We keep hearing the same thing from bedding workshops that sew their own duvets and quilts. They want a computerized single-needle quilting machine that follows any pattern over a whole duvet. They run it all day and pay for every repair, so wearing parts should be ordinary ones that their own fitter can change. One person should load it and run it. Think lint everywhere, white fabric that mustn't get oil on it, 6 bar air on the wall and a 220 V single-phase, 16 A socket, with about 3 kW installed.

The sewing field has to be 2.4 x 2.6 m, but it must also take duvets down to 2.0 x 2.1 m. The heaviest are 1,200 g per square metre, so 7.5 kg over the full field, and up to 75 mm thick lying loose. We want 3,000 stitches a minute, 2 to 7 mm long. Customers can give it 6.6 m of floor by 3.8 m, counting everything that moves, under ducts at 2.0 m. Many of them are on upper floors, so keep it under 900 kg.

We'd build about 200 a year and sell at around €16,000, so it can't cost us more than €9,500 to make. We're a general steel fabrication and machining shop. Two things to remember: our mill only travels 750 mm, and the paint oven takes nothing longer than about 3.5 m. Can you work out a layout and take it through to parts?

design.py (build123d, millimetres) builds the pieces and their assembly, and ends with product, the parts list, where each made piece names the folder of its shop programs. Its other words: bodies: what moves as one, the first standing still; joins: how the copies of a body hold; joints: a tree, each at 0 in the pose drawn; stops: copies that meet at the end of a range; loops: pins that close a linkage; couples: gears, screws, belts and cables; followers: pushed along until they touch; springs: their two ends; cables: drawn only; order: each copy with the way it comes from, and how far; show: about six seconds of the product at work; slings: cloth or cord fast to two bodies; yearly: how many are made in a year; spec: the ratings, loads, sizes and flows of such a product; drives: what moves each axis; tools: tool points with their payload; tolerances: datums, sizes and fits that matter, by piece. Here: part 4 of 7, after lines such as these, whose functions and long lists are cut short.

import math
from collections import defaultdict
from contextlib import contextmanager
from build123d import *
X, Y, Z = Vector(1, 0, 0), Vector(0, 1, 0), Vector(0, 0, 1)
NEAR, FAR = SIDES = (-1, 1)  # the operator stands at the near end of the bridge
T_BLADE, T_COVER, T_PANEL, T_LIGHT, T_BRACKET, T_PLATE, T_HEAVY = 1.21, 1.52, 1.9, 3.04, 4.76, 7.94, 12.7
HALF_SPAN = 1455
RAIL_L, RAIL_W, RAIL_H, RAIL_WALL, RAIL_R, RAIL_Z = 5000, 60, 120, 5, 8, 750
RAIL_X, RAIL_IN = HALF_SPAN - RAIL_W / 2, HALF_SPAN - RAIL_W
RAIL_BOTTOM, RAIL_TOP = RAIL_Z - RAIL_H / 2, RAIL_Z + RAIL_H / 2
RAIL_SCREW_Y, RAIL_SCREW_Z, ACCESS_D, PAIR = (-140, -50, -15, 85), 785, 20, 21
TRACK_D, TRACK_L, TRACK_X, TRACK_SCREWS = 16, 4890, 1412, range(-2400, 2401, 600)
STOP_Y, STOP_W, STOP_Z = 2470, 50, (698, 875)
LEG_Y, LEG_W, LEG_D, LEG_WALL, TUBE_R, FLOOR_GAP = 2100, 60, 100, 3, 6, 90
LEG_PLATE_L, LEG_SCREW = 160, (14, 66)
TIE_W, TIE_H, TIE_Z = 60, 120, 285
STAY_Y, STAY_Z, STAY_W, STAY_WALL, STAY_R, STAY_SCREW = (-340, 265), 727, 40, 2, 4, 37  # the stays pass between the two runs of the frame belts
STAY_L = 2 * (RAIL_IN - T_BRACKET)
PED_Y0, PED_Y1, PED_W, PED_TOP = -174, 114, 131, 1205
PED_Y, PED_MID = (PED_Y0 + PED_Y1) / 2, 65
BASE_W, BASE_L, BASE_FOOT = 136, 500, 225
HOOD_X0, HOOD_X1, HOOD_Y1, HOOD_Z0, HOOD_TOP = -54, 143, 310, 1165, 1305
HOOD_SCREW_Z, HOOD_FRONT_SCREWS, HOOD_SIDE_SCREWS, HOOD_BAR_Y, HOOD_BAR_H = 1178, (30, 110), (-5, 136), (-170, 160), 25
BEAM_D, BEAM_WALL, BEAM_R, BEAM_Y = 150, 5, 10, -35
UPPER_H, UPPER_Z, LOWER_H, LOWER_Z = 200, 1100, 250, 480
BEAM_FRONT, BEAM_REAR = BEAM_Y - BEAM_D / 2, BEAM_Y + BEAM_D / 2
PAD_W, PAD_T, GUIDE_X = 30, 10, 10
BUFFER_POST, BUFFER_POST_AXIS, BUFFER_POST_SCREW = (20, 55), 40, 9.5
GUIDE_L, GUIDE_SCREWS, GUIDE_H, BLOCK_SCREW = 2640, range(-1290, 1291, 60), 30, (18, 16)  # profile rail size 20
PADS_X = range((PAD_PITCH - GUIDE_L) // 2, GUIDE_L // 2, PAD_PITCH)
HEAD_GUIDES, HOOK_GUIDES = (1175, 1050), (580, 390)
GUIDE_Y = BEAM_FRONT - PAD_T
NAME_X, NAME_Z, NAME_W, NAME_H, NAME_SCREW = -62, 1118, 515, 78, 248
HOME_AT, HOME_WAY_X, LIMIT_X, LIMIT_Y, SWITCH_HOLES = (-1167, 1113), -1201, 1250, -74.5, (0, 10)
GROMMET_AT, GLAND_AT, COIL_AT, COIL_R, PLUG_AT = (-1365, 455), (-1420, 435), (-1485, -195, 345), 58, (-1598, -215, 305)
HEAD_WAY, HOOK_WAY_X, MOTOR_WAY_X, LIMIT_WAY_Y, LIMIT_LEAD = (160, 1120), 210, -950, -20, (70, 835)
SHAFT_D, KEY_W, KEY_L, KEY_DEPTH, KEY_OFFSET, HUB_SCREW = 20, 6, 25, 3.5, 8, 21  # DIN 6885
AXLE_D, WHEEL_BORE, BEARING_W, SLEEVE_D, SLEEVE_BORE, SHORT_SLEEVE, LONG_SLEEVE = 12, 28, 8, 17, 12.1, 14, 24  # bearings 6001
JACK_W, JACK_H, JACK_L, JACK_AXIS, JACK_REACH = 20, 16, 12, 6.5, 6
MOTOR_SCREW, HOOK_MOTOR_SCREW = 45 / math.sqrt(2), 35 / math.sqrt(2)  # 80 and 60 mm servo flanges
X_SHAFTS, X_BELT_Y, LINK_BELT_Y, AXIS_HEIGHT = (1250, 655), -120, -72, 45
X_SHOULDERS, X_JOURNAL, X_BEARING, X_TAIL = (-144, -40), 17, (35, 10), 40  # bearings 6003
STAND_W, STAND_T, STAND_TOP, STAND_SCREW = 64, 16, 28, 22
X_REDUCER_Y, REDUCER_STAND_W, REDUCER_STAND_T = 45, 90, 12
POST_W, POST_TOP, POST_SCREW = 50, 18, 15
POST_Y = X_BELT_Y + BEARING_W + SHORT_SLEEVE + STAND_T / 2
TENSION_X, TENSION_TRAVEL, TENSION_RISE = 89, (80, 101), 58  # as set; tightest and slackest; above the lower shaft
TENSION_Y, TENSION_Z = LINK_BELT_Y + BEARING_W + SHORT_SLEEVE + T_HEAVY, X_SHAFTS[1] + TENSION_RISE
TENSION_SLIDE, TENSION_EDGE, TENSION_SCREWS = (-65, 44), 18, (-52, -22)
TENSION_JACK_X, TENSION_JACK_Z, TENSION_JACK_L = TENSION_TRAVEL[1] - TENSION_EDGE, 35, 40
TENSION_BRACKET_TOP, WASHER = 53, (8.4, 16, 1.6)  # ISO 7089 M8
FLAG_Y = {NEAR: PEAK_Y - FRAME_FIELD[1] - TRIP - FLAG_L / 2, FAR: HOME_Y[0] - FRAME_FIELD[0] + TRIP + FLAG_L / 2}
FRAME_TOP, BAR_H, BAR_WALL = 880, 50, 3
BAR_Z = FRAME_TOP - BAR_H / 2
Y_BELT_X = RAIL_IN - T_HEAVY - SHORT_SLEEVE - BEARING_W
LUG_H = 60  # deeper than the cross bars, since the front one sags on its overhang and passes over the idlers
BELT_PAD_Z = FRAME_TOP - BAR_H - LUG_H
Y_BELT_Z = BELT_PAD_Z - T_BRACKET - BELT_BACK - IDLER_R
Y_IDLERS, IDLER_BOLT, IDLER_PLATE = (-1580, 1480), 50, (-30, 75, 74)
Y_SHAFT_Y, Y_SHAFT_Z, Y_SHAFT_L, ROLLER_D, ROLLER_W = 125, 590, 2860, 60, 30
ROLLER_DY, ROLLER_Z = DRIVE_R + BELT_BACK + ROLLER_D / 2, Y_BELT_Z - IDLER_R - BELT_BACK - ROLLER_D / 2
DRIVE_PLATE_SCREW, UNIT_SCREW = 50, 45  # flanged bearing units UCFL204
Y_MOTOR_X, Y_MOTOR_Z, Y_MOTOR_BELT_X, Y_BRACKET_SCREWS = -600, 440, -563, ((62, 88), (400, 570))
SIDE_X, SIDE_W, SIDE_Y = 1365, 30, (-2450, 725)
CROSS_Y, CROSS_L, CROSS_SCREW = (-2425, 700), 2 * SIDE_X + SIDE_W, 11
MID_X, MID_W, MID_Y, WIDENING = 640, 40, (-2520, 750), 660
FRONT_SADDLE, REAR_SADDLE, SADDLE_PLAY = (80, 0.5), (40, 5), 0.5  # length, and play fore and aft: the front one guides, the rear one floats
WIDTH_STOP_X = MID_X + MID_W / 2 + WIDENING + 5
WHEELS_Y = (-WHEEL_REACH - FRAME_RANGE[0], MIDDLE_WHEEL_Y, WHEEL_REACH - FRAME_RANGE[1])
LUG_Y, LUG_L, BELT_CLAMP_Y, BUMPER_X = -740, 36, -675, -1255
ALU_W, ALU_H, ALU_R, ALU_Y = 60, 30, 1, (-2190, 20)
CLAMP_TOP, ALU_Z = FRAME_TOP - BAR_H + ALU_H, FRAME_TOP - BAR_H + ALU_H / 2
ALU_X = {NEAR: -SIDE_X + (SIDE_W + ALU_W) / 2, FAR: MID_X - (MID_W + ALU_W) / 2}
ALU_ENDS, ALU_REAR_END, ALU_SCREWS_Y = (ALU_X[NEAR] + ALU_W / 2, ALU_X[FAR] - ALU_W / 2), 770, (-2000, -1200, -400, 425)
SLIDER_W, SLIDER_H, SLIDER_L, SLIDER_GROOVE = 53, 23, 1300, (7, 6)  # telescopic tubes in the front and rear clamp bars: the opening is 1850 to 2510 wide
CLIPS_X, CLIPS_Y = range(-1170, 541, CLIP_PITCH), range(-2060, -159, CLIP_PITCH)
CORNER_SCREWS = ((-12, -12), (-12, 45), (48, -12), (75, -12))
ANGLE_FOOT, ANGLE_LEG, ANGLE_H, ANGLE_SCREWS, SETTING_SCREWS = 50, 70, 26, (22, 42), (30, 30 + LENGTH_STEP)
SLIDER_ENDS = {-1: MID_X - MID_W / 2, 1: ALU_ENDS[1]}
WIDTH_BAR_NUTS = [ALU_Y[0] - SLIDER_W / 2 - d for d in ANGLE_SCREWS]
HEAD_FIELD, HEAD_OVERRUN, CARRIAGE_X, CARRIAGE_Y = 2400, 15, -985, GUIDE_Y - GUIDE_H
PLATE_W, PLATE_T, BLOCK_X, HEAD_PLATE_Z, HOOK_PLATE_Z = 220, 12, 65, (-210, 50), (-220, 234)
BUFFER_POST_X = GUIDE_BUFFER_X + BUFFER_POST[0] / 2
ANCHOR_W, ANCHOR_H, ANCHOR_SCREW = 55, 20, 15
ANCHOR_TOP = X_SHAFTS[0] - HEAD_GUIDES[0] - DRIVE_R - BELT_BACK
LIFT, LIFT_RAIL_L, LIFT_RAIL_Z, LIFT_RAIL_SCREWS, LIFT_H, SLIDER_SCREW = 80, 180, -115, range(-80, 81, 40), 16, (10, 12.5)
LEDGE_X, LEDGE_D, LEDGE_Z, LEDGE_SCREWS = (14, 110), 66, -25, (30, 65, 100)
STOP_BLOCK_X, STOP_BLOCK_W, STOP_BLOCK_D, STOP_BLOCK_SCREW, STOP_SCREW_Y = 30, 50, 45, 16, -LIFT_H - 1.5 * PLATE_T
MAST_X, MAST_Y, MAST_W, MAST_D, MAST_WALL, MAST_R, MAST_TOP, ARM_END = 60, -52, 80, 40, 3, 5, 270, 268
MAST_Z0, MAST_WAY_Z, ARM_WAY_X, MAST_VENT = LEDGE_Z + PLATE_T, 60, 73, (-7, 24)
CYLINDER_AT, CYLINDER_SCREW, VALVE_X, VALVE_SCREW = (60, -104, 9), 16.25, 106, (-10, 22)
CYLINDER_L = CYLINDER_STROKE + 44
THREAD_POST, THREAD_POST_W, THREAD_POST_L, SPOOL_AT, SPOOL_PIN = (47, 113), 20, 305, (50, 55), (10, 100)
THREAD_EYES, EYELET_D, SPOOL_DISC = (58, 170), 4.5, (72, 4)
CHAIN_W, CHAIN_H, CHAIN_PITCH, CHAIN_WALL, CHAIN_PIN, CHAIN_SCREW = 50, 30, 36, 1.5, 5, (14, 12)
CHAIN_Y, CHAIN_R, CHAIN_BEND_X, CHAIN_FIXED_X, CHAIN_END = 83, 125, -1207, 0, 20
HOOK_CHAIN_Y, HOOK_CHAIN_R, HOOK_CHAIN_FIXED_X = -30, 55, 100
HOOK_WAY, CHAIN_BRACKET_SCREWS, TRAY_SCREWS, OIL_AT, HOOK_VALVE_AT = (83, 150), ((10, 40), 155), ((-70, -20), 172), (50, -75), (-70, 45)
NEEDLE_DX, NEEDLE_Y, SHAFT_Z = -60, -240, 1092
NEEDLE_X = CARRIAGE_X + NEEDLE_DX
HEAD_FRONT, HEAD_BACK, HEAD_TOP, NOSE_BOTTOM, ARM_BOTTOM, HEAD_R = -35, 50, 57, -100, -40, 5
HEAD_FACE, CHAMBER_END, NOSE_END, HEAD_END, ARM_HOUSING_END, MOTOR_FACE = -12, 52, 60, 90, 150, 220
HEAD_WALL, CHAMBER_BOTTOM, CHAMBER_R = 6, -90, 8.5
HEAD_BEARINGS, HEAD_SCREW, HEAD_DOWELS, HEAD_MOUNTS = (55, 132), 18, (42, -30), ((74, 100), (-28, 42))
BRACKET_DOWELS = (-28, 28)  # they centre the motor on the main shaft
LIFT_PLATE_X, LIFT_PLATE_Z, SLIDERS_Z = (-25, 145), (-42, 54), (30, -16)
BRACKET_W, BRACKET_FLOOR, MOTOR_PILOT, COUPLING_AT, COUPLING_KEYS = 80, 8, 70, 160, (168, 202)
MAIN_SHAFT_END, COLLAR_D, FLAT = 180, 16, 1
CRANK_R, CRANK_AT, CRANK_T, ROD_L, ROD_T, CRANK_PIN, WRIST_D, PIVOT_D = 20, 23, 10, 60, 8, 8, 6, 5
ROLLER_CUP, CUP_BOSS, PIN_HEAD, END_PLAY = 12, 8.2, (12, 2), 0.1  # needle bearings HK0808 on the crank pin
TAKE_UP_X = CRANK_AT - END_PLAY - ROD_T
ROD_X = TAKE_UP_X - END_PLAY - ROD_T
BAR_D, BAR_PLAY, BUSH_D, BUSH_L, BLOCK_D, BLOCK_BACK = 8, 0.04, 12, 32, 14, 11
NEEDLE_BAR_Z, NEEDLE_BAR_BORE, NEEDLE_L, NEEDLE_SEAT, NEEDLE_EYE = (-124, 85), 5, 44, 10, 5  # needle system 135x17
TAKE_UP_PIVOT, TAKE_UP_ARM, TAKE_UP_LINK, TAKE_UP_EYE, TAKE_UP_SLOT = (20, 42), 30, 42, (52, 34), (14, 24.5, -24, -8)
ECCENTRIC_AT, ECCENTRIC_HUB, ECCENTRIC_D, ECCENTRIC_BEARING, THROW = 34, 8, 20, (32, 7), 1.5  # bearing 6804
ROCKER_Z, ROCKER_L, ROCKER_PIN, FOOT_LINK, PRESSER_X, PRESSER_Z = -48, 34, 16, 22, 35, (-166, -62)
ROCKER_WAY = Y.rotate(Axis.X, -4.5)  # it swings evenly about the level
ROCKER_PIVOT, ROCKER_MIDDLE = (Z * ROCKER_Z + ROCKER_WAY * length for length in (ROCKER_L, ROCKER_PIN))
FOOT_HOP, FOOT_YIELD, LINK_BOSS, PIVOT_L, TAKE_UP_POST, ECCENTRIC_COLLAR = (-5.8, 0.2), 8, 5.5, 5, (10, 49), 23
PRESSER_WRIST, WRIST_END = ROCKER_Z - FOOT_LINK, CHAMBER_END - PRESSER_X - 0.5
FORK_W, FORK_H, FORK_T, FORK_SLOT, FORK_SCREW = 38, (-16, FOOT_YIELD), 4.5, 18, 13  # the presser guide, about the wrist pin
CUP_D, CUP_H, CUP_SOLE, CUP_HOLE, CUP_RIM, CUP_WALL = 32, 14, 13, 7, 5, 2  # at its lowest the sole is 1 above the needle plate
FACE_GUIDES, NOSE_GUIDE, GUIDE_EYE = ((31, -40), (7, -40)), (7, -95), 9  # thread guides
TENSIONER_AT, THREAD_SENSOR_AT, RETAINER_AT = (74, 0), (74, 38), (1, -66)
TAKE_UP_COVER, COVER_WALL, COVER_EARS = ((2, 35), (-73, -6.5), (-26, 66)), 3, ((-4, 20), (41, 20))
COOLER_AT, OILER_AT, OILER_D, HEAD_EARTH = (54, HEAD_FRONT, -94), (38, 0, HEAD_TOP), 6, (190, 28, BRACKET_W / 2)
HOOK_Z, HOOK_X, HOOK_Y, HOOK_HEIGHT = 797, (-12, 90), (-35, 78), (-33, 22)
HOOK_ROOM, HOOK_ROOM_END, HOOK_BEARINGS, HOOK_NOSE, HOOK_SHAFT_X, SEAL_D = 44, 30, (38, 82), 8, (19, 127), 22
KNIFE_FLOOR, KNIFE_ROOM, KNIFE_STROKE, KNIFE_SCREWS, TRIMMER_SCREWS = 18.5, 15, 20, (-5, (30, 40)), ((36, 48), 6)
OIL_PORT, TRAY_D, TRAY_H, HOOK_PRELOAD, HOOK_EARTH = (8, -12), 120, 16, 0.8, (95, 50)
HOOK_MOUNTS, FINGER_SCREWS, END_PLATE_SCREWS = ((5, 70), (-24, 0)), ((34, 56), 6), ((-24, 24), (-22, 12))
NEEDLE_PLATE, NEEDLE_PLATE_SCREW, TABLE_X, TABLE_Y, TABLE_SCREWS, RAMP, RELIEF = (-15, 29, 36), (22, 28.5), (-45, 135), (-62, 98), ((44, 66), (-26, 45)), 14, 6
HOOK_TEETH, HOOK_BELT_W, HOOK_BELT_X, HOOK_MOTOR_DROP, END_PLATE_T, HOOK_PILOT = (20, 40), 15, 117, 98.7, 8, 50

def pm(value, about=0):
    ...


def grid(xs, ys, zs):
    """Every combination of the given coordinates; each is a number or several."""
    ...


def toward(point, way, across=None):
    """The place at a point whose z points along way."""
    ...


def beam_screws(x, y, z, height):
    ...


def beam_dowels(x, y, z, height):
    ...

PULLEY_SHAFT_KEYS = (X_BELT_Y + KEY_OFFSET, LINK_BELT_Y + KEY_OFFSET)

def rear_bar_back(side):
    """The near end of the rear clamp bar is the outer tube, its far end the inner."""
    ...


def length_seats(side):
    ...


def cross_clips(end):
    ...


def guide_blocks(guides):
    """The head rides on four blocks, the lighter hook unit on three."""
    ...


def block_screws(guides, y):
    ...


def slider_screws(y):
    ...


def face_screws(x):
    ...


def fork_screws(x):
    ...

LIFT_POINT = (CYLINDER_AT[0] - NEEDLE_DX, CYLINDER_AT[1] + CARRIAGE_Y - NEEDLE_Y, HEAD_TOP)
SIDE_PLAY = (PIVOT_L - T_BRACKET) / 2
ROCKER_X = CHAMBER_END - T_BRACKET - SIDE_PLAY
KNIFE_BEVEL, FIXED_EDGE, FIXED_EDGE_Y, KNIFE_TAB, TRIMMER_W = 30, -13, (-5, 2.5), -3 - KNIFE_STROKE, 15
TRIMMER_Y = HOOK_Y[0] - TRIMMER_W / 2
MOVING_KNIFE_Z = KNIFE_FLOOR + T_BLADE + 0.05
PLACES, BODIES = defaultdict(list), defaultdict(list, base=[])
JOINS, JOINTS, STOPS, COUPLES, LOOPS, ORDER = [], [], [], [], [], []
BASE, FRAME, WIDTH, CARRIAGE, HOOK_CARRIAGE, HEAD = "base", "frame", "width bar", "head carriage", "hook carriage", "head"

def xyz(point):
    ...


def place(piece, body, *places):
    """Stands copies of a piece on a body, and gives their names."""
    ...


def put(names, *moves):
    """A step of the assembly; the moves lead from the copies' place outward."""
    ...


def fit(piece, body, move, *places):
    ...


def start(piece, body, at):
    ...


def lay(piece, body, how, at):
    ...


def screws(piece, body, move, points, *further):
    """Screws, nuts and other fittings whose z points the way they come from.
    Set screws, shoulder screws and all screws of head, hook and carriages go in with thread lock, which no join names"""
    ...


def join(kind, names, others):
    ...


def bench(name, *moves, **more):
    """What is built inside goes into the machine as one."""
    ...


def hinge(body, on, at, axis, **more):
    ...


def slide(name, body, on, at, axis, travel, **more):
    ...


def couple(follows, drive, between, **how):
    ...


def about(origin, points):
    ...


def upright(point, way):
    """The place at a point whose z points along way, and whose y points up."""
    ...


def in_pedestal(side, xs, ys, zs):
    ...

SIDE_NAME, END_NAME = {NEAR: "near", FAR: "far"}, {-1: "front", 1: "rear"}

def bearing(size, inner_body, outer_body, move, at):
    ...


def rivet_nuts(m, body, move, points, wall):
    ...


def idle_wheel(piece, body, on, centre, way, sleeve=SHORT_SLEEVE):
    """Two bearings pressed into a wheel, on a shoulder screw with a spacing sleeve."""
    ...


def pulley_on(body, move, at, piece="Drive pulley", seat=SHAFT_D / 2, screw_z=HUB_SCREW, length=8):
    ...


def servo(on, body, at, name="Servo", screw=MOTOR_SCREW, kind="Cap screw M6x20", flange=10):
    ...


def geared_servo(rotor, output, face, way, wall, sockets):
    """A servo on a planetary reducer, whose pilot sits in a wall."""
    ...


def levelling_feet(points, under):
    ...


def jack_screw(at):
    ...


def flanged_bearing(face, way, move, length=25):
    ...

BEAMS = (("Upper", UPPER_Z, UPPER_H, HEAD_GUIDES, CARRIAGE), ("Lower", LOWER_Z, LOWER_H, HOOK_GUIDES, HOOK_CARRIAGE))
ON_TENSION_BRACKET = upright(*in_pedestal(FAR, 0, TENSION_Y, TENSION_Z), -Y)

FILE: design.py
def build_column(side):
    out, name = X * side, SIDE_NAME[side]
    with bench(f"{name} column", out * 100):
        channel = start(f"{name.title()} column", BASE, out * HALF_SPAN)
        join("weld", fit("Base plate", BASE, -Z * 30, *in_pedestal(side, BASE_W / 2, PED_Y, FLOOR_GAP)), channel)
        for z in X_SHAFTS:
            plate = join("weld", fit("Idler shelf" if side == NEAR else "Drive shelf", BASE, out * 150, *in_pedestal(side, 0, 0, z - AXIS_HEIGHT)), channel)
            if side == NEAR:
                jack = Pos(*in_pedestal(side, PED_MID - POST_W / 2 - JACK_REACH, POST_Y, z - AXIS_HEIGHT))
                join("weld", fit("Jack block", BASE, Z * 30, jack), plate)
                jack_screw(jack)
        if side == FAR:
            bracket = join("weld", fit("Tensioner bracket", BASE, out * 150, ON_TENSION_BRACKET), channel)
            join("weld", fit("Jack block", BASE, -Y * 30, ON_TENSION_BRACKET * Pos(TENSION_JACK_X, TENSION_JACK_Z)), bracket)
        join("weld", fit("Hood bar", BASE, out * 30, *in_pedestal(side, (PED_W + HOOD_X1) / 2, 0, HOOD_SCREW_Z)), channel)
        join("snap", screws("Column grommet", BASE, out * 150, in_pedestal(side, T_PLATE, BEAM_Y, (UPPER_Z, LOWER_Z))), channel)
        levelling_feet(in_pedestal(side, BASE_W / 2, pm(BASE_FOOT, PED_Y), 0), FLOOR_GAP - T_HEAVY)


def build_beam(name, z, height, guides, carriage):
    with bench(f"{name.lower()} beam", X * 100):
        tube = start(f"{name} beam", BASE, (0, BEAM_Y, z))
        for side, x in zip(SIDES, (-HALF_SPAN, HALF_SPAN - T_HEAVY)):
            plate = join("weld", fit(f"{name} end plate", BASE, X * side * 30, (x, BEAM_Y, z)), tube)
            join("press", screws("Beam dowel", BASE, X * side * 30, beam_dowels(side * (HALF_SPAN - 12.5), BEAM_Y, z, height)), plate)
        rails = [upright((GUIDE_X, GUIDE_Y, level), -Y) for level in guides]
        join("weld", fit("Guide pad", BASE, -Y * 30, *[at * Pos(x, 0) for at in rails for x in PADS_X]), tube)
        fit("Guide rail", BASE, -Y * 30, *rails)
        screws("Cap screw M5x16", BASE, -Y * 30, about(X * GUIDE_X, grid(GUIDE_SCREWS, GUIDE_Y - 9, guides)))
        for x, drop in guide_blocks(guides):
            fit("Guide block", carriage, -X * 600, Pos(CARRIAGE_X - GUIDE_X + x, 0, drop) * rails[0])
        for side in SIDES:
            post = rails[0] * Pos(side * BUFFER_POST_X, 0, -PAD_T)
            fit("Buffer post", BASE, -Y * 30, post)
            screws("Cap screw M5x60", BASE, -Y * 70, about(post, grid(0, pm(BUFFER_POST_SCREW), BUFFER_POST[1])))
            screws("Buffer", BASE, -X * side * 15, about(post, [(-side * BUFFER_POST[0] / 2, 0, BUFFER_POST_AXIS)]), -Y * 60)
        if carriage == CARRIAGE:
            join("snap", screws("Grommet", BASE, Y * 40, [(HEAD_WAY[0], BEAM_REAR, HEAD_WAY[1])]), tube)
            join("snap", screws("Beam grommet", BASE, -Y * 40, [(HOME_WAY_X, BEAM_FRONT, HOME_AT[1])]), tube)
            join("snap", screws("Beam grommet", BASE, Z * 40, grid(pm(LIMIT_X, GUIDE_X), LIMIT_WAY_Y, z + height / 2)), tube)
            fit("Name plate", BASE, -Y * 40, upright((NAME_X, BEAM_FRONT, NAME_Z), -Y))
            screws("Button screw M3x6", BASE, -Y * 40, grid(pm(NAME_SCREW, NAME_X), BEAM_FRONT - T_COVER, NAME_Z))
            limits = [("Limit switch", toward((x, LIMIT_Y, z + height / 2), Z, Y)) for x in pm(LIMIT_X, GUIDE_X)]  # they sense the belt anchor
            for piece, at in [("Home switch", toward((HOME_AT[0], BEAM_FRONT, HOME_AT[1]), -Y, -X))] + limits:
                fit(piece, BASE, Plane(at).z_dir * 40, at)
                screws("Cap screw M3x20", BASE, Plane(at).z_dir * 40, about(at, grid(SWITCH_HOLES, 0, 16)))
        else:
            join("snap", screws("Grommet", BASE, -Y * 40, [(GROMMET_AT[0], BEAM_FRONT, GROMMET_AT[1])]), tube)
            join("snap", screws("Grommet", BASE, Y * 40, [(MOTOR_WAY_X, BEAM_REAR, z)]), tube)
            join("snap", screws("Grommet", BASE, Z * 40, [(HOOK_WAY_X, HOOK_CHAIN_Y, z + height / 2)]), tube)
            rivet_nuts(8, BASE, Y * 40, about(X * Y_MOTOR_X, grid(Y_BRACKET_SCREWS[0], BEAM_REAR, Y_BRACKET_SCREWS[1])), tube)
            screws("Cable gland", BASE, -Y * 40, [(GLAND_AT[0], BEAM_FRONT, GLAND_AT[1])])


def bolt_beams(side):
    heads = [p for _, z, height, _, _ in BEAMS for p in beam_screws(side * (HALF_SPAN + T_PLATE), BEAM_Y, z, height)]
    screws("Cap screw M12x20", BASE, X * side * 180, heads)


def build_side_rail(side):
    out, name, face = X * side, SIDE_NAME[side], side * RAIL_IN
    inside, bolts = side * (RAIL_IN + RAIL_WALL), (Y_IDLERS[0] + IDLER_BOLT, Y_IDLERS[1] - IDLER_BOLT)
    with bench(f"{name} side rail", -out * 100, -Y * 2800):
        tube = start(f"{name.title()} side rail", BASE, (side * RAIL_X, 0, RAIL_Z))
        plates = [toward((face, y, Y_BELT_Z), -out, -Y * end) for end, y in zip(SIDES, Y_IDLERS)]
        jacks = [at * Pos(IDLER_PLATE[1] + JACK_REACH, 0, 0) for at in plates]
        for end in SIDES:
            join("weld", fit("Rail end cap", BASE, Y * end * 20, upright((side * RAIL_X, end * RAIL_L / 2, RAIL_Z), -Y * end)), tube)
        join("weld", fit("Jack block", BASE, -out * 30, *jacks), tube)
        stays = [p for y in STAY_Y for p in grid(face, pm(STAY_SCREW, y), STAY_Z)]
        rivet_nuts(8, BASE, -out * 30, stays + grid(face, pm(DRIVE_PLATE_SCREW, Y_SHAFT_Y), Y_BELT_Z), tube)
        rivet_nuts(8, BASE, -Z * 30, [p for y in pm(LEG_Y) for p in grid(pm(LEG_SCREW[0], side * RAIL_X), pm(LEG_SCREW[1], y), RAIL_BOTTOM)], tube)
        fit("Track", BASE, Z * 30, (side * TRACK_X, 0, RAIL_TOP + TRACK_D / 2))
        screws("Cap screw M6x12", BASE, -Z * 140, grid(side * TRACK_X, TRACK_SCREWS, RAIL_TOP - RAIL_WALL))
        for end, y in zip(SIDES, pm(STOP_Y)):
            with bench(f"{name} {END_NAME[end]} end stop", -out * 60):
                stop = start("End stop", BASE, upright((face, y, Y_BELT_Z), -out))
                join("weld", fit("Buffer plate", BASE, out * 30, upright((side * TRACK_X, y, BAR_Z), Y)), stop)
                screws("Buffer", BASE, -Y * end * 40, [(side * TRACK_X, y - end * T_PLATE / 2, BAR_Z)])
        screws("Cap screw M8x14", BASE, out * 80, grid(inside, pm(STOP_Y), pm(PAIR, Y_BELT_Z)))
        fit("Idler plate", BASE, -out * 30, *plates)
        screws("Cap screw M8x25", BASE, out * 90, grid(inside, bolts, pm(PAIR, Y_BELT_Z)))
        screws("Nut M8", BASE, -out * 30, grid(side * (RAIL_IN - T_HEAVY), bolts, pm(PAIR, Y_BELT_Z)))
        for end, y, jack in zip(SIDES, Y_IDLERS, jacks):
            jack_screw(jack)
            idle_wheel("Frame belt idler", f"{name} {END_NAME[end]} idler", BASE, Vector(side * Y_BELT_X, y, Y_BELT_Z), -out)
        join("snap", screws("Hole plug", BASE, out * 20, grid(side * HALF_SPAN, pm(STOP_Y) + bolts, pm(PAIR, Y_BELT_Z))), tube)
    screws("Cap screw M8x14", BASE, -out * 80, grid(side * (HALF_SPAN - RAIL_WALL), RAIL_SCREW_Y, RAIL_SCREW_Z))


def build_end_frame(end):
    y = end * LEG_Y
    with bench(f"{END_NAME[end]} end frame", Y * end * 600):
        tie = start("Tie", BASE, (0, y, TIE_Z))
        for side in SIDES:
            leg = join("weld", fit("Leg", BASE, X * side * 30, (side * RAIL_X, y, FLOOR_GAP)), tie)
            join("weld", fit("Leg top plate", BASE, Z * 30, (side * RAIL_X, y, RAIL_BOTTOM - T_PLATE)), leg)
            join("weld", fit("Leg foot plate", BASE, -Z * 30, (side * RAIL_X, y, FLOOR_GAP)), leg)
        levelling_feet(grid(pm(RAIL_X), y, 0), FLOOR_GAP)
    screws("Cap screw M8x30", BASE, -Z * 40, [p for x in pm(RAIL_X) for p in grid(pm(LEG_SCREW[0], x), pm(LEG_SCREW[1], y), RAIL_BOTTOM - T_PLATE)])


def build_stay(end, y):
    with bench(f"{END_NAME[end]} stay", -Z * 400):
        tube = start("Stay", BASE, (0, y, STAY_Z))
        for side in SIDES:
            join("weld", fit("Stay flange", BASE, X * side * 20, upright((side * RAIL_IN, y, STAY_Z), -X * side)), tube)
    for side in SIDES:
        screws("Cap screw M8x25", BASE, -X * side * 30, grid(side * STAY_L / 2, pm(STAY_SCREW, y), STAY_Z))


# ---------------------------------------------------------------- travel drives and frame

def build_frame_drive():
    body, on_shaft = "cross shaft", lambda x: Vector(x, Y_SHAFT_Y, Y_SHAFT_Z)
    with bench("frame drive", Y * 5, -Z * 250):
        shaft = start("Cross shaft", body, toward(on_shaft(0), X, Z))
        driven = join("clamp", fit("Clamp pulley", body, -X * 950, toward(on_shaft(Y_MOTOR_BELT_X), -X, Z)), shaft)
        fit("Frame motor bracket", BASE, -X * 1000, (Y_MOTOR_X, BEAM_REAR, Y_SHAFT_Z))
        flanged_bearing(on_shaft(Y_MOTOR_X), -X, -X * 900, 35)
        screws("Lock nut", BASE, X * 30, grid(Y_MOTOR_X + T_PLATE, pm(UNIT_SCREW, Y_SHAFT_Y), Y_SHAFT_Z))
        face = Vector(Y_MOTOR_X, Y_SHAFT_Y, Y_MOTOR_Z)
        motor, _ = geared_servo("frame travel rotor", "frame reducer", face, X, T_PLATE, Z)
        centre = Vector(Y_MOTOR_BELT_X, Y_SHAFT_Y, Y_MOTOR_Z)
        driver = pulley_on("frame reducer", X * 40, toward(centre, -X, Z))
        couple("frame reducer", body, driver + driven, belt=lay("Motor belt", BASE, "threaded", centre)[0])  # endless: it goes on with its pulley
        for side in SIDES:
            out = X * side
            join("clamp", fit("Clamp pulley", body, out * 120, toward(on_shaft(side * Y_BELT_X), -out, Z)), shaft)
            fit("Drive plate", BASE, out * 70, upright(on_shaft(side * RAIL_IN), -out))
            flanged_bearing(on_shaft(side * RAIL_IN), out, out * 60)
            for end in SIDES:
                idle_wheel("Belt roller", f"{SIDE_NAME[side]} {END_NAME[end]} roller", BASE, Vector(side * Y_BELT_X, Y_SHAFT_Y + end * ROLLER_DY, ROLLER_Z), -out)
    hinge(body, BASE, on_shaft(0), X)
    hinge("frame reducer", BASE, face, X)
    screws("Cap screw M8x30", BASE, Y * 35, about(X * Y_MOTOR_X, grid(Y_BRACKET_SCREWS[0], BEAM_REAR + T_PLATE, Y_BRACKET_SCREWS[1])))
    for side in SIDES:
        screws("Cap screw M8x35", BASE, -X * side * 40, grid(side * (RAIL_IN - T_HEAVY), pm(DRIVE_PLATE_SCREW, Y_SHAFT_Y), Y_BELT_Z))
    return motor


def build_pulley_shaft(body, z, move):
    on_shaft = lambda y: in_pedestal(FAR, PED_MID, y, z)[0]
    lower, stands = z == X_SHAFTS[1], [y + end * STAND_T / 2 for end, y in zip(SIDES, X_SHOULDERS)]
    with bench(body, move):
        axis = toward(on_shaft(0), Y, Z)
        shaft = start("Pulley shaft", body, axis)
        join("press", fit("Key", body, Z * 15, *[axis * Pos(SHAFT_D / 2 - KEY_DEPTH, 0, y) for y in PULLEY_SHAFT_KEYS[:1 if lower else 2]]), shaft)  # none under the clamp hub
        pulleys, link = [pulley_on(body, -Y * 100, toward(on_shaft(X_BELT_Y), Y, Z))], toward(on_shaft(LINK_BELT_Y), Y, Z)
        pulleys.append(join("clamp", fit("Clamp pulley", body, Y * 100, link), shaft) if lower else pulley_on(body, Y * 100, link))
        for end, y in zip(SIDES, X_SHOULDERS):
            join("press", bearing(6003, body, BASE, Y * end * 60, toward(on_shaft(y), Y * end))[0], shaft)
            fit("Bearing stand", BASE, Y * end * 60, upright(on_shaft(y), -Y * end))
    screws("Cap screw M6x20", BASE, -Z * 30, in_pedestal(FAR, pm(STAND_SCREW, PED_MID), stands, z - AXIS_HEIGHT - T_PLATE))
    hinge(body, BASE, on_shaft(0), Y)
    return shaft, pulleys


def build_belt_tensioner():
    """The jack screw pushes the roller into the linking belt; two screws then clamp the slide, and a nut locks the jack."""
    at = lambda xs, ys, zs: about(ON_TENSION_BRACKET, grid(xs, ys, zs))
    clamps = [TENSION_X + x for x in TENSION_SCREWS]
    with bench("belt tensioner", -Y * 20, X * 150):
        start("Tensioner slide", BASE, ON_TENSION_BRACKET * Pos(TENSION_X, 0))
        roller = idle_wheel("Belt roller", "linking belt roller", BASE, *in_pedestal(FAR, TENSION_X, LINK_BELT_Y, TENSION_Z), -Y)
    screws("Washer M8", BASE, Y * 30, at(clamps, 0, -T_PLATE))
    screws("Cap screw M8x25", BASE, Y * 30, at(clamps, 0, -T_PLATE - WASHER[2]))
    with bench("tensioner jack", X * 60):
        start("Hexagon screw M6x40", BASE, toward(*at(TENSION_X - TENSION_EDGE + TENSION_JACK_L, TENSION_JACK_Z, JACK_AXIS), X))
        fit("Nut M6", BASE, -X * 40, toward(*at(TENSION_JACK_X + JACK_L, TENSION_JACK_Z, JACK_AXIS), X))
    return roller


def build_head_drive():
    top, bottom = X_SHAFTS
    _, hook_pulleys = build_pulley_shaft("lower pulley shaft", bottom, X * 150)
    roller = build_belt_tensioner()
    shaft, head_pulleys = build_pulley_shaft("upper pulley shaft", top, Z * 100)
    link = lay("Linking belt", BASE, "threaded", *in_pedestal(FAR, PED_MID, LINK_BELT_Y, bottom))  # endless: hung on before the stands are screwed down
    couple("lower pulley shaft", "upper pulley shaft", hook_pulleys[1] + head_pulleys[1], belt=link[0])
    couple("linking belt roller", "upper pulley shaft", roller + head_pulleys[1], belt=link[0], crossed=True)
    coupling = fit("Drive coupling", "upper pulley shaft", Y * 40, toward(*in_pedestal(FAR, PED_MID, X_REDUCER_Y - REDUCER_STAND_T - 51, top), Y, Z))
    face, = in_pedestal(FAR, PED_MID, X_REDUCER_Y, top)
    with bench("head travel motor", Y * 150):
        start("Reducer stand", BASE, upright(face, Y))
        motor, output = geared_servo("head travel rotor", "upper pulley shaft", face, -Y, REDUCER_STAND_T, X)
    join("clamp", coupling, shaft + output)
    screws("Cap screw M6x16", BASE, -Z * 30, in_pedestal(FAR, pm(STAND_SCREW, PED_MID), X_REDUCER_Y - REDUCER_STAND_T / 2, top - AXIS_HEIGHT - T_PLATE))
    for name, z in zip(("head", "hook"), X_SHAFTS):
        with bench(f"{name} idler post", -X * 150):
            start("Idler post", BASE, *in_pedestal(NEAR, PED_MID, POST_Y, z))
            idle_wheel("Head belt idler", f"{name} belt idler", BASE, *in_pedestal(NEAR, PED_MID, X_BELT_Y, z), -Y)
        screws("Cap screw M6x20", BASE, -Z * 30, in_pedestal(NEAR, pm(POST_SCREW, PED_MID), POST_Y, z - AXIS_HEIGHT - T_PLATE))
    return motor, head_pulleys[0], hook_pulleys[0]


def cap_ends(piece, body, tube, way, ends):
    for end, point in zip(SIDES, ends):
        join("weld", fit(piece, body, way * end * 20, upright(point, -way * end)), tube)


def build_side_bar(side):
    out, name, x = X * side, SIDE_NAME[side], side * SIDE_X
    with bench(f"{name} side bar", Z * 150):
        bar = start(f"{name.title()} side bar", FRAME, (x, 0, BAR_Z))
        cap_ends("Side bar cap", FRAME, bar, Y, grid(x, SIDE_Y, BAR_Z))
        lug = join("weld", fit("Belt lug", FRAME, -Z * 30, (x, LUG_Y, BELT_PAD_Z + LUG_H / 2)), bar)
        join("weld", fit("Belt pad", FRAME, -Z * 30, toward((side * Y_BELT_X, BELT_CLAMP_Y, BELT_PAD_Z), Z, Y)), lug)
        join("weld", screws("Axle bush", FRAME, out * 40, grid(x - side * SIDE_W / 2, WHEELS_Y, BAR_Z)), bar)  # dressed flush
        rivet_nuts(4, FRAME, Z * 30, grid(x, pm(8, FLAG_Y[side]), FRAME_TOP), bar)
        if side == NEAR:
            rivet_nuts(6, FRAME, X * 30, grid(x + SIDE_W / 2, ALU_SCREWS_Y, ALU_Z), bar)
        for k, y in enumerate(WHEELS_Y, 1):
            wheel = idle_wheel("Grooved wheel" if side == NEAR else "Floating wheel", f"{name} wheel {k}", FRAME, Vector(side * TRACK_X, y, BAR_Z), out, LONG_SLEEVE)
            couple(f"{name} wheel {k}", "frame travel", wheel + [f"Track-{SIDES.index(side) + 1}"], friction=True)
        fit("Switch flag", FRAME, Z * 30, toward((x, FLAG_Y[side], FRAME_TOP), Z, out))
        screws("Button screw M4x16", FRAME, Z * 70, grid(x, pm(8, FLAG_Y[side]), FRAME_TOP + T_LIGHT))
    screws("Cap screw M6x20", FRAME, Z * 80, [p for y in CROSS_Y for p in grid(x, pm(CROSS_SCREW, y), FRAME_TOP - BAR_H + BAR_WALL)])


def fit_long_clamp_bar(side, body):
    inward, x = -X * side, ALU_X[side]
    with bench(f"{SIDE_NAME[side]} clamp bar", Z * 100):
        bar = start(f"{SIDE_NAME[side].title()} clamp bar", body, (x, 0, ALU_Z))
        rivet_nuts(6, body, inward * 30, grid(x - side * ALU_W / 2, length_seats(side), ALU_Z), bar)
    screws("Cap screw M6x20", body, inward * 120, grid(x + side * (ALU_W / 2 - BAR_WALL), ALU_SCREWS_Y, ALU_Z), Z * 150)


def fit_cross_clamp_bar(end, y):
    """The outer tube belongs to the frame and the inner to the width bar. The rear pair is moved by hand to the quilt's length."""
    corners = [(WIDTH, toward((SLIDER_ENDS[end], y + end * SLIDER_W / 2, ALU_Z), -Z * end, -X))]
    if end > 0:
        corners.append((FRAME, Pos(ALU_ENDS[0], rear_bar_back(NEAR), ALU_Z)))
    with bench(f"{END_NAME[end]} clamp bar", Z * 100):
        start(f"{END_NAME[end].title()} clamp bar", FRAME, (0, y, ALU_Z))
        fit("Telescopic tube", WIDTH, X * SLIDER_L, (SLIDER_ENDS[end], y, ALU_Z))
        for body, at in corners:
            fit("Setting angle" if end > 0 else "Corner angle", body, Y * end * 30, at)
            screws("Tapping screw", body, Y * end * 15, about(at, grid(ANGLE_SCREWS, T_LIGHT, 0)))
    for body, at in corners:
        kind, along = ("Thumb screw", SETTING_SCREWS) if end > 0 else ("Button screw M4x16", ANGLE_SCREWS)
        screws(kind, body, Plane(at).x_dir * 25, about(at, grid(T_LIGHT, along, 0)), Z * 100)


def fit_clips(body, *rows):
    stands = [toward(p, Z, along) for xs, ys, along in rows for p in grid(xs, ys, CLAMP_TOP)]
    clips = fit("Quilt clip", body, Z * 70, *stands)
    screws("Tapping screw", body, Z * 70, [at.position + Z * T_COVER for at in stands])
    return clips


def build_frame():
    under = FRAME_TOP - BAR_H
    with bench("quilt frame", Z * 60, -Y * 1000, Z * 600):
        bar = start("Width bar", WIDTH, (MID_X, 0, BAR_Z))
        cap_ends("Width bar cap", WIDTH, bar, Y, grid(MID_X, MID_Y, BAR_Z))
        for end, y in zip(SIDES, CROSS_Y):
            strap = join("weld", fit(f"{END_NAME[end].title()} saddle", WIDTH, -Z * 30, (MID_X, y, under)), bar)
            join("weld", screws("Nut M8", WIDTH, -Z * 20, [(MID_X, y, under - BAR_H - SADDLE_PLAY - T_BRACKET)]), strap)
        rivet_nuts(6, WIDTH, -X * 30, grid(MID_X - MID_W / 2, ALU_SCREWS_Y, ALU_Z), bar)
        rivet_nuts(4, WIDTH, -X * 30, grid(MID_X - MID_W / 2, WIDTH_BAR_NUTS, ALU_Z), bar)
        for y in CROSS_Y:
            tube = fit("Cross bar", FRAME, -X * 850, (0, y, BAR_Z - BAR_H))
            cap_ends("Cross bar cap", FRAME, tube, X, grid(pm(CROSS_L / 2), y, BAR_Z - BAR_H))
            rivet_nuts(6, FRAME, Z * 30, grid(pm(SIDE_X), pm(CROSS_SCREW, y), under) + [(WIDTH_STOP_X, y, under)], tube)
        stops = screws("Cap screw M6x16", FRAME, Z * 30, grid(WIDTH_STOP_X, CROSS_Y, under))
        lever = fit("Clamping lever", WIDTH, -Z * 20, toward((MID_X, CROSS_Y[0], under - BAR_H - 16), -Z, -Y))
        screws("Set screw M8x16", WIDTH, -Z * 20, [(MID_X, CROSS_Y[1], under - BAR_H - 16)])  # low, to pass over the stay
        gib = Vector(MID_X, CROSS_Y[0] - BAR_H / 2, BAR_Z - BAR_H)  # takes up the front saddle's play
        screws("Set screw M8x16", WIDTH, -Y * 20, [gib - Y * (16 + END_PLAY)])
        screws("Nut M8", WIDTH, -Y * 20, [gib - Y * (FRONT_SADDLE[1] + T_BRACKET)])
        join("glue", screws("Frame bumper", FRAME, -Y * 30, [(BUMPER_X, CROSS_Y[0] - BAR_H / 2, BAR_Z - BAR_H)]), ["Cross bar-1"])
        for side in SIDES:
            build_side_bar(side)
        for side, body in zip(SIDES, (FRAME, WIDTH)):
            fit_long_clamp_bar(side, body)
        for end, y in zip(SIDES, ALU_Y):
            fit_cross_clamp_bar(end, y)
        fit("Corner plate", FRAME, Z * 70, (ALU_X[NEAR], ALU_Y[0], CLAMP_TOP + T_LIGHT / 2))
        screws("Tapping screw", FRAME, Z * 70, [(ALU_X[NEAR] + x, ALU_Y[0] + d, CLAMP_TOP + T_LIGHT) for x, d in CORNER_SCREWS])
        clips = fit_clips(FRAME, (cross_clips(-1), ALU_Y[0], X), (cross_clips(1), ALU_Y[1], -X), (ALU_X[NEAR], CLIPS_Y, -Y))
        fit_clips(WIDTH, (ALU_X[FAR], CLIPS_Y, Y))
    slide("frame width", WIDTH, FRAME, (MID_X, CROSS_Y[0], BAR_Z - BAR_H), X, (0, WIDENING), holds_by=lever + ["Cross bar-1"])
    STOPS.append({"joint": "frame width", "at": 0, "between": ["Corner angle-1", "Front clamp bar-1"]})
    STOPS.append({"joint": "frame width", "at": WIDENING, "between": bar + stops[:1]})
    return clips


# ---------------------------------------------------------------- carriages, head and hook

ON_CARRIAGE, ON_HOOK_CARRIAGE = (Vector(CARRIAGE_X, CARRIAGE_Y, guides[0]) for guides in (HEAD_GUIDES, HOOK_GUIDES))
ON_HEAD, ON_HOOK = Vector(NEEDLE_X, NEEDLE_Y, SHAFT_Z), Vector(NEEDLE_X, NEEDLE_Y, HOOK_Z)
LIFT_VALVE = Pos(ON_CARRIAGE + Vector(VALVE_X, *CYLINDER_AT[1:]))
HOOK_VALVE = toward(ON_HOOK_CARRIAGE + Vector(HOOK_VALVE_AT[0], -PLATE_T, HOOK_VALVE_AT[1]), -Y, Z)


def air_valve(body, at, travel):
    fit("Air valve", body, Plane(at).z_dir * travel, at)
    screws("Button screw M4x8", body, Plane(at).z_dir * 90, about(at, grid(VALVE_SCREW[0], pm(VALVE_SCREW[1]), 3)))


def belt_anchor(body, origin):
    fit("Belt anchor", body, Y * 30, origin + Z * ANCHOR_TOP)
    screws("Cap screw M6x25", body, -Y * 40, about(origin, grid(pm(ANCHOR_SCREW), -PLATE_T, ANCHOR_TOP - ANCHOR_H / 2)))

def build_head_carriage():
    at = lambda xs, ys, zs: about(ON_CARRIAGE, grid(xs, ys, zs))
    with bench("head carriage", -Y * 150):
        start("Head carriage", CARRIAGE, ON_CARRIAGE)
        belt_anchor(CARRIAGE, ON_CARRIAGE)
        screws("Nut M6", CARRIAGE, Y * 60, at(0, 0, HOME_AT[1] - HEAD_GUIDES[0]))
        screws("Hexagon screw M6x25", CARRIAGE, Y * 70, at(0, 16, HOME_AT[1] - HEAD_GUIDES[0]))  # dog of the home switch
        fit("Lift rail", CARRIAGE, -Y * 30, *[toward(p, -Y, Z) for p in at(pm(BLOCK_X), -PLATE_T, LIFT_RAIL_Z)])
        screws("Cap screw M3x12", CARRIAGE, -Y * 30, at(pm(BLOCK_X), -PLATE_T - 5.5, [LIFT_RAIL_Z + z for z in LIFT_RAIL_SCREWS]))
    screws("Cap screw M5x12", CARRIAGE, -Y * 40, about(ON_CARRIAGE, block_screws(HEAD_GUIDES, 5.5 - PLATE_T)))
    with bench("mast", -Y * 400):
        mast = start("Mast", CARRIAGE, *at(MAST_X, MAST_Y, MAST_Z0))
        join("weld", fit("Mast ledge", CARRIAGE, -Z * 30, *at(0, -PLATE_T, LEDGE_Z)), mast)
        join("weld", fit("Cylinder plate", CARRIAGE, -Y * 30, *at(*CYLINDER_AT)), mast)
        arm = join("weld", fit("Mast arm", CARRIAGE, Z * 60, *at(MAST_X, MAST_Y, MAST_TOP - MAST_D / 2)), mast)
        join("weld", fit("Spool pin", CARRIAGE, Z * 30, *at(*SPOOL_AT, MAST_TOP)), arm)
        post = join("weld", fit("Thread post", CARRIAGE, Z * 120, *at(*THREAD_POST, MAST_TOP)), arm)
        gallows = toward(*at(*THREAD_POST, MAST_TOP + THREAD_POST_L), Z, -Y)
        guide = join("weld", fit("Thread guide", CARRIAGE, Z * 30, gallows), post)
        join("glue", screws("Thread eyelet", CARRIAGE, Z * 30, about(gallows, grid(THREAD_EYES, 0, T_BRACKET))), guide)
        rivet_nuts(4, CARRIAGE, Z * 400, at(CHAIN_END + CHAIN_SCREW[0], pm(CHAIN_SCREW[1], CHAIN_Y - CARRIAGE_Y), MAST_TOP), arm)
        join("snap", screws("Mast grommet", CARRIAGE, Z * 400, at(ARM_WAY_X, CHAIN_Y - CARRIAGE_Y, MAST_TOP)), arm)
        for side in SIDES:
            join("snap", screws("Mast grommet", CARRIAGE, X * side * 60, at(MAST_X + side * MAST_W / 2, MAST_Y, MAST_WAY_Z)), mast)
    screws("Cap screw M6x75", CARRIAGE, -Y * 100, at(LEDGE_SCREWS, -PLATE_T - LEDGE_D, LEDGE_Z + PLATE_T / 2))


def knee(a, first, c, second):
    """Where two links meet that start at a and at c, in a plane across the main shaft."""
    span = (c - a).length
    along = (first ** 2 - second ** 2 + span ** 2) / (2 * span)
    return a + (c - a) * (along / span) + X.cross(c - a) * (math.sqrt(first ** 2 - along ** 2) / span)


def head_link(piece, on, x, root, end):
    hinge(piece.lower(), on, ON_HEAD + root + X * x, X)
    return fit(piece, piece.lower(), -X * 80, toward(ON_HEAD + root + X * x, X, end - root))


def crank_link(piece, x, pin, end):
    """A link with a needle bearing for the crank pin."""
    link = head_link(piece, "needle shaft", x, pin, end)
    join("press", fit("Needle bearing", piece.lower(), X * 20, toward(ON_HEAD + pin + X * x, X)), link)
    return link


def head_loop(first, second, point, **more):
    LOOPS.append({"between": [first, second], "at": xyz(ON_HEAD + point), "axis": xyz(X), **more})


def build_foot_drive():
    """Eccentric, rod, rocker and link hop the presser bar once a stitch."""
    centre, pin, tip, pivot = Z * THROW, ROCKER_MIDDLE, Z * ROCKER_Z, ROCKER_PIVOT
    wrist, x = Z * PRESSER_WRIST, ROCKER_X - PIVOT_L + SIDE_PLAY
    fit("Presser guide", HEAD, -X * 80, upright(ON_HEAD + wrist + X * CHAMBER_END, -X))
    screws("Button screw M4x12", HEAD, -X * 80, about(ON_HEAD, fork_screws(CHAMBER_END - FORK_T)))
    fit("Rocker", "rocker", -X * 80, toward(ON_HEAD + tip + X * ROCKER_X, X, ROCKER_WAY))
    hinge("rocker", HEAD, ON_HEAD + pivot + X * ROCKER_X, X)
    screws("Pivot screw", HEAD, -X * 80, [ON_HEAD + pivot + X * CHAMBER_END])
    with bench("eccentric", -X * 80):
        rod = head_link("Eccentric rod", "needle shaft", x, centre, pin)
        inner, outer = bearing(6804, "needle shaft", "eccentric rod", X * 20, toward(ON_HEAD + centre + X * (ECCENTRIC_AT + ECCENTRIC_HUB), X))
        join("press", outer, rod)
        join("press", inner, fit("Eccentric", "needle shaft", -X * 20, toward(ON_HEAD + centre + X * ECCENTRIC_AT, X, Z)))
    head_link("Foot link", "rocker", x, tip, wrist)
    screws("Pivot screw", "rocker", -X * 80, about(ON_HEAD + X * ROCKER_X, (pin, tip)))
    fit("Bar block", "presser bar", -X * 80, toward(ON_HEAD + wrist + X * PRESSER_X, X, Z))
    fit("Presser bar", "presser bar", -Z * 80, ON_HEAD + Vector(PRESSER_X, 0, PRESSER_Z[0]))
    screws("Set screw M5x6", "presser bar", -X * 60, [ON_HEAD + wrist + X * (PRESSER_X - (BAR_D - BAR_PLAY) / 2 - 6)])
    slide("presser bar", "presser bar", HEAD, ON_HEAD + Vector(PRESSER_X, 0, NOSE_BOTTOM), Z, FOOT_HOP)
    head_loop("eccentric rod", "rocker", pin + X * x)
    head_loop("foot link", "presser bar", wrist + X * x, type="slot", along=xyz(Z))


def build_crank():
    """Pressed together on the bench, it goes into the chamber tilted, and the lever swings out through its slot; the main shaft follows."""
    pin = Z * CRANK_R
    wrist, elbow = pin - Z * ROD_L, knee(pin, TAKE_UP_ARM, Vector(0, *TAKE_UP_PIVOT), TAKE_UP_LINK)
    with bench("crank", Y * 15, -X * 80, turn={"at": xyz(ON_HEAD + Vector(CRANK_AT, -28, -10)), "axis": xyz(-X), "angle": 30}):
        crank_pin = start("Crank pin", "needle shaft", toward(ON_HEAD + pin + X * (ROD_X - END_PLAY), X))
        with bench("connecting rod", X * 40):
            crank_link("Connecting rod", ROD_X, pin, wrist)
        with bench("take-up lever", X * 40):
            lever = crank_link("Take-up lever", TAKE_UP_X, pin, elbow)
            join("glue", screws("Take-up eyelet", "take-up lever", X * 12, about(PLACES["Take-up lever"][0], grid(*TAKE_UP_EYE, T_PLATE))), lever)
        join("press", crank_pin, fit("Crank", "needle shaft", X * 40, toward(ON_HEAD + X * CRANK_AT, X, Z)))
    return wrist, elbow


def build_needle_drive(housing, wrist, elbow):
    """The crank pin works the needle bar through the connecting rod, and the link take-up."""
    pivot, x = Vector(0, *TAKE_UP_PIVOT), TAKE_UP_X - PIVOT_L + SIDE_PLAY
    screws("Set screw M5x6", "needle shaft", -Y * 40, about(ON_HEAD, [(ECCENTRIC_AT + ECCENTRIC_HUB / 2, FLAT - AXLE_D / 2 - 6, 0)]))
    screws("Set screw M5x8", "needle shaft", -Y * 40, about(ON_HEAD, [(CRANK_AT + CRANK_T / 2, FLAT - AXLE_D / 2 - 8, 0)]))
    head_link("Take-up link", HEAD, x, pivot, elbow)
    screws("Pivot screw", HEAD, -X * 60, [ON_HEAD + pivot + X * TAKE_UP_X])
    screws("Elbow screw", "take-up lever", -X * 60, [ON_HEAD + elbow + X * TAKE_UP_X])
    fit("Bar block", "needle bar", -X * 60, toward(ON_HEAD + wrist, X, Z))
    join("press", fit("Bar bush", HEAD, Z * 40, ON_HEAD + Z * (HEAD_TOP + 5 - BUSH_L)), housing)
    fit("Needle bar", "needle bar", Z * 240, ON_HEAD + Z * NEEDLE_BAR_Z[0])
    screws("Set screw M5x6", "needle bar", -X * 30, [ON_HEAD + wrist - X * ((BAR_D - BAR_PLAY) / 2 + 6)])
    fit("Needle clamp", "needle bar", -Z * 60, ON_HEAD + Z * NEEDLE_BAR_Z[0])
    fit("Needle", "needle bar", -Z * 60, ON_HEAD + Z * NEEDLE_BAR_Z[0])
    screws("Button screw M3x4", "needle bar", -X * 20, about(ON_HEAD, [(-5, 0, NEEDLE_BAR_Z[0] - NEEDLE_SEAT / 2)]))
    slide("needle bar", "needle bar", HEAD, ON_HEAD + Z * NOSE_BOTTOM, Z, (-2 * CRANK_R, 0))
    head_loop("connecting rod", "needle bar", wrist + X * ROD_X)
    head_loop("take-up lever", "take-up link", elbow + X * x)


def build_head():
    at = lambda xs, ys, zs: about(ON_HEAD, grid(xs, ys, zs))
    turning = "needle shaft"
    hinge(turning, HEAD, ON_HEAD + X * HEAD_END, X)
    with bench("sewing head", -Z * 190, Vector(0, -200, 0), Z * 900):
        housing = start("Head housing", HEAD, ON_HEAD)
        join("press", fit("Bar bush", HEAD, -Z * 30, *at((0, PRESSER_X), 0, CHAMBER_BOTTOM - BUSH_L)), housing)
        join("press", screws("Take-up post", HEAD, X * 90, at(TAKE_UP_X, *TAKE_UP_PIVOT)), housing)
        join("press", screws("Oiler", HEAD, Z * 20, at(*OILER_AT)), housing)
        join("glue", fit("Wick pad", HEAD, -X * 80, ON_HEAD), housing)
        join("press", screws("Head dowel", HEAD, X * 20, at(HEAD_END - 6, 0, HEAD_DOWELS)), housing)
        build_foot_drive()
        wrist, elbow = build_crank()
        with bench("main shaft", X * 90):
            shaft = start("Main shaft", turning, toward(ON_HEAD, X, -Y))
            for end, x in zip(SIDES, HEAD_BEARINGS):
                join("press", bearing(6001, turning, HEAD, X * end * 60, toward(ON_HEAD + X * x, X))[0], shaft)
        arm = fit("Arm housing", HEAD, X * 110, ON_HEAD)
        join("press", screws("Head dowel", HEAD, X * 50, at(ARM_HOUSING_END - 6, 0, BRACKET_DOWELS)), arm)
        fit("Motor bracket", HEAD, X * 50, ON_HEAD)
        screws("Cap screw M5x80", HEAD, X * 160, at(ARM_HOUSING_END + BRACKET_FLOOR, pm(HEAD_SCREW), pm(HEAD_SCREW)))
        coupling = fit("Needle coupling", turning, X * 80, toward(ON_HEAD + X * COUPLING_AT, X, Z))
        motor = servo(HEAD, turning, toward(ON_HEAD + X * MOTOR_FACE, -X, Y))
        join("clamp", coupling, shaft + motor[1:])
        build_needle_drive(housing, wrist, elbow)
        fit("Presser spring", HEAD, -Z * 90, *at(PRESSER_X, 0, PRESSER_Z[0]))
        with bench("presser foot", -Z * 30):
            shank = start("Foot shank", "presser bar", *at(0, 0, PRESSER_Z[0]))
            join("solder", fit("Presser foot", "presser bar", -Z * 30, *at(0, 0, PRESSER_Z[0] - T_LIGHT - CUP_H)), shank)  # silver-brazed
        screws("Countersunk screw M4x10", "presser bar", -Z * 30, at(PRESSER_X, 0, PRESSER_Z[0] - T_LIGHT))
        fit("Face cover", HEAD, -X * 30, *at(HEAD_FACE, 0, 0))
        screws("Button screw M4x16", HEAD, -X * 30, about(ON_HEAD, face_screws(HEAD_FACE - T_PLATE)))
        for piece, (x, z) in (("Thread tensioner", TENSIONER_AT), ("Thread sensor", THREAD_SENSOR_AT), ("Thread retainer", RETAINER_AT)):
            screws(piece, HEAD, -Y * 50, at(x, HEAD_FRONT, z))
        fit("Needle cooler", HEAD, -Y * 60, upright(*at(*COOLER_AT), -Y))
        fit("Guide eye", HEAD, -Y * 60, *[toward(*at(x, HEAD_FRONT, z), -Y, across) for (x, z), across in zip((*FACE_GUIDES, NOSE_GUIDE), (Z, X, X))])
        screws("Earth stud", HEAD, Z * 30, at(*HEAD_EARTH))
        fit("Take-up cover", HEAD, -Y * 90, ON_HEAD)
        screws("Button screw M4x8", HEAD, -Y * 50, about(ON_HEAD, [(x, HEAD_FRONT - COVER_WALL, z) for x, z in COVER_EARS]))
        screws("Floating joint", HEAD, Z * 50, at(*LIFT_POINT))
        with bench("lift plate", Y * 30):
            start("Lift plate", HEAD, *at(0, HEAD_BACK, 0))
            fit("Lift block", HEAD, Y * 30, *[toward(p, -Y, Z) for p in at(pm(BLOCK_X, -NEEDLE_DX), HEAD_BACK + PLATE_T + LIFT_H, SLIDERS_Z)])
            screws("Cap screw M3x12", HEAD, -Y * 30, about(ON_HEAD, slider_screws(HEAD_BACK + 3.5)))
        screws("Cap screw M6x16", HEAD, Y * 40, at(HEAD_MOUNTS[0], HEAD_BACK + PLATE_T - 6.5, HEAD_MOUNTS[1]))
    return motor


def build_lift():
    at = lambda xs, ys, zs: about(ON_CARRIAGE, grid(xs, ys, zs))
    under, (x, y, z) = HEAD_PLATE_Z[0] - PLATE_T, CYLINDER_AT
    fit("Lift stop", CARRIAGE, -Z * 30, *at(STOP_BLOCK_X, 0, HEAD_PLATE_Z[0]))
    screws("Cap screw M5x20", CARRIAGE, -Z * 30, at(pm(STOP_BLOCK_SCREW, STOP_BLOCK_X), -PLATE_T / 2, under))
    screws("Nut M6", CARRIAGE, -Z * 30, at(STOP_BLOCK_X, STOP_SCREW_Y, under))
    screws("Hexagon screw M6x25", CARRIAGE, -Z * 30, at(STOP_BLOCK_X, STOP_SCREW_Y, SHAFT_Z + LIFT_PLATE_Z[0] - LIFT - 25 - HEAD_GUIDES[0]))
    cylinder = put(place("Lift cylinder", CARRIAGE, *at(x, y, z)) + place("Lift piston", HEAD, *at(x, y, z)), Z * 600)
    screws("Cylinder bolt", CARRIAGE, Z * 600, at(pm(CYLINDER_SCREW, x), pm(CYLINDER_SCREW, y), z + CYLINDER_L))
    air_valve(CARRIAGE, LIFT_VALVE, 600)
    return cylinder


def build_hook_carriage():
    at = lambda xs, ys, zs: about(ON_HOOK_CARRIAGE, grid(xs, ys, zs))
    with bench("hook carriage", -Y * 100, X * 600, Z * 1500):
        plate = start("Hook carriage", HOOK_CARRIAGE, ON_HOOK_CARRIAGE)
        belt_anchor(HOOK_CARRIAGE, ON_HOOK_CARRIAGE)
        join("snap", screws("Carriage grommet", HOOK_CARRIAGE, -Y * 30, at(HOOK_WAY[0], -PLATE_T, HOOK_WAY[1])), plate)
        screws("Earth stud", HOOK_CARRIAGE, -Y * 30, at(HOOK_EARTH[0], -PLATE_T, HOOK_EARTH[1]))
    screws("Cap screw M5x12", HOOK_CARRIAGE, -Y * 30, about(ON_HOOK_CARRIAGE, block_screws(HOOK_GUIDES, 5.5 - PLATE_T)))
    air_valve(HOOK_CARRIAGE, HOOK_VALVE, 30)
    fit("Oil pump", HOOK_CARRIAGE, -Y * 30, *at(OIL_AT[0], -PLATE_T, OIL_AT[1]))
    screws("Button screw M5x10", HOOK_CARRIAGE, -Y * 60, at(pm(42, OIL_AT[0]), -PLATE_T - 3, OIL_AT[1]))
    with bench("drip tray", -Y * 300, Z * 1000):
        tray = start("Drip tray", HOOK_CARRIAGE, *at(0, -PLATE_T, TRAY_SCREWS[1]))
        join("glue", fit("Oil pad", HOOK_CARRIAGE, Z * 30, *at(sum(TRAY_SCREWS[0]) / 2, -PLATE_T - TRAY_D / 2, TRAY_SCREWS[1] - TRAY_H + T_COVER)), tray)
    screws("Button screw M5x10", HOOK_CARRIAGE, -Y * 140, at(TRAY_SCREWS[0], -PLATE_T - T_COVER, TRAY_SCREWS[1]))


def build_hook_unit():
    at = lambda xs, ys, zs: about(ON_HOOK, grid(xs, ys, zs))
    body, turning, (left, right), top = HOOK_CARRIAGE, "hook shaft", HOOK_X, HOOK_HEIGHT[1]
    axis, motor_face = toward(ON_HOOK, X, Z), ON_HOOK + Vector(right, 0, -HOOK_MOTOR_DROP)
    with bench("hook unit", -Y * 5, Z * 5, X * 600, -Y * 200, Z * 1200):
        housing = start("Hook housing", body, ON_HOOK)
        join("press", fit("Shaft seal", body, -X * 70, axis * Pos(0, 0, HOOK_ROOM_END)), housing)
        washer = fit("Preload washer", body, X * 70, axis * Pos(0, 0, HOOK_BEARINGS[0] - HOOK_PRELOAD))  # no end play, so the beak keeps its gap
        join("press", washer, housing)  # it is split, and clings in the bore by its own spring
        with bench(turning, X * 90):
            shaft = start("Hook shaft", turning, axis)
            for end, x in zip(SIDES, HOOK_BEARINGS):
                join("press", bearing(6001, turning, body, X * end * 60, axis * Pos(0, 0, x))[0], shaft)
        fit("Hook motor plate", body, X * 50, *at(right, 0, 0))
        screws("Cap screw M5x16", body, X * 50, at(right + END_PLATE_T, *END_PLATE_SCREWS))
        motor = servo(body, "hook rotor", toward(motor_face, X, -Z), "Hook servo", HOOK_MOTOR_SCREW, "Cap screw M5x16", 8)
        driven = pulley_on(turning, X * 40, toward(*at(HOOK_BELT_X, 0, 0), -X, -Y), "Hook pulley", AXLE_D / 2 - FLAT, 14, 6)
        driver = pulley_on("hook rotor", X * 40, toward(*at(HOOK_BELT_X, 0, -HOOK_MOTOR_DROP), -X, -Z), "Hook motor pulley", 7, 14)
        band, = lay("Hook belt", body, "threaded", *at(HOOK_BELT_X, 0, 0))  # endless: it goes on with its pulleys
        couple("hook rotor", turning, driver + driven, belt=band, ratio=HOOK_TEETH[0] / HOOK_TEETH[1])
        basket = place("Bobbin basket", body, axis)
        put(place("Rotary hook", turning, axis) + basket, -X * 70)
        screws("Set screw M4x6", turning, Z * 30, at(24.5, 0, HOOK_NOSE / 2 - FLAT + 6))
        fit("Hook finger", body, -X * 30, *at(left, 0, 0))
        screws("Button screw M3x6", body, -X * 30, at(left - T_PANEL, *FINGER_SCREWS))
        fit("Bobbin", body, -X * 60, axis)
        join("clamp", fit("Bobbin case", body, -X * 60, axis), basket)  # its latch catches in a groove of the basket's stud
        fit("Fixed knife", body, Z * 20, *at(0, 0, KNIFE_FLOOR))
        screws("Button screw M3x6", body, Z * 20, at(*KNIFE_SCREWS, KNIFE_FLOOR + T_BLADE))
        barrel = at(0, TRIMMER_Y, TRIMMER_SCREWS[1])
        cylinder = put(place("Trimmer cylinder", body, *barrel) + place("Trimmer piston", "knife", *barrel), -Y * 30)
        screws("Cap screw M3x20", body, -Y * 30, at(TRIMMER_SCREWS[0], HOOK_Y[0] - TRIMMER_W, TRIMMER_SCREWS[1]))
        fit("Moving knife", "knife", -X * 30, *at(0, 0, MOVING_KNIFE_Z))  # set in its screw holes to rub on the fixed knife; drawn 0.05 clear
        screws("Button screw M3x6", "knife", -X * 30, at(KNIFE_TAB - T_BLADE, TRIMMER_Y, pm(4, TRIMMER_SCREWS[1])))
        fit("Support plate", body, Z * 30, *at(0, 0, top))
        fit("Needle plate", body, Z * 30, *at(0, 0, top))
        screws("Countersunk screw M3x8", body, Z * 30, at(*TABLE_SCREWS, top + T_LIGHT) + at(NEEDLE_PLATE_SCREW[0], pm(NEEDLE_PLATE_SCREW[1]), top + T_LIGHT))
    screws("Cap screw M6x25", body, Y * 330, at(HOOK_MOUNTS[0], HOOK_Y[1] + PLATE_T, HOOK_MOUNTS[1]), Z * 1000)
    hinge(turning, body, ON_HOOK + X * right, X)
    hinge("hook rotor", body, motor_face, X)
    slide("trimmer", "knife", body, barrel[0], X, (0, KNIFE_STROKE))
    return motor, cylinder
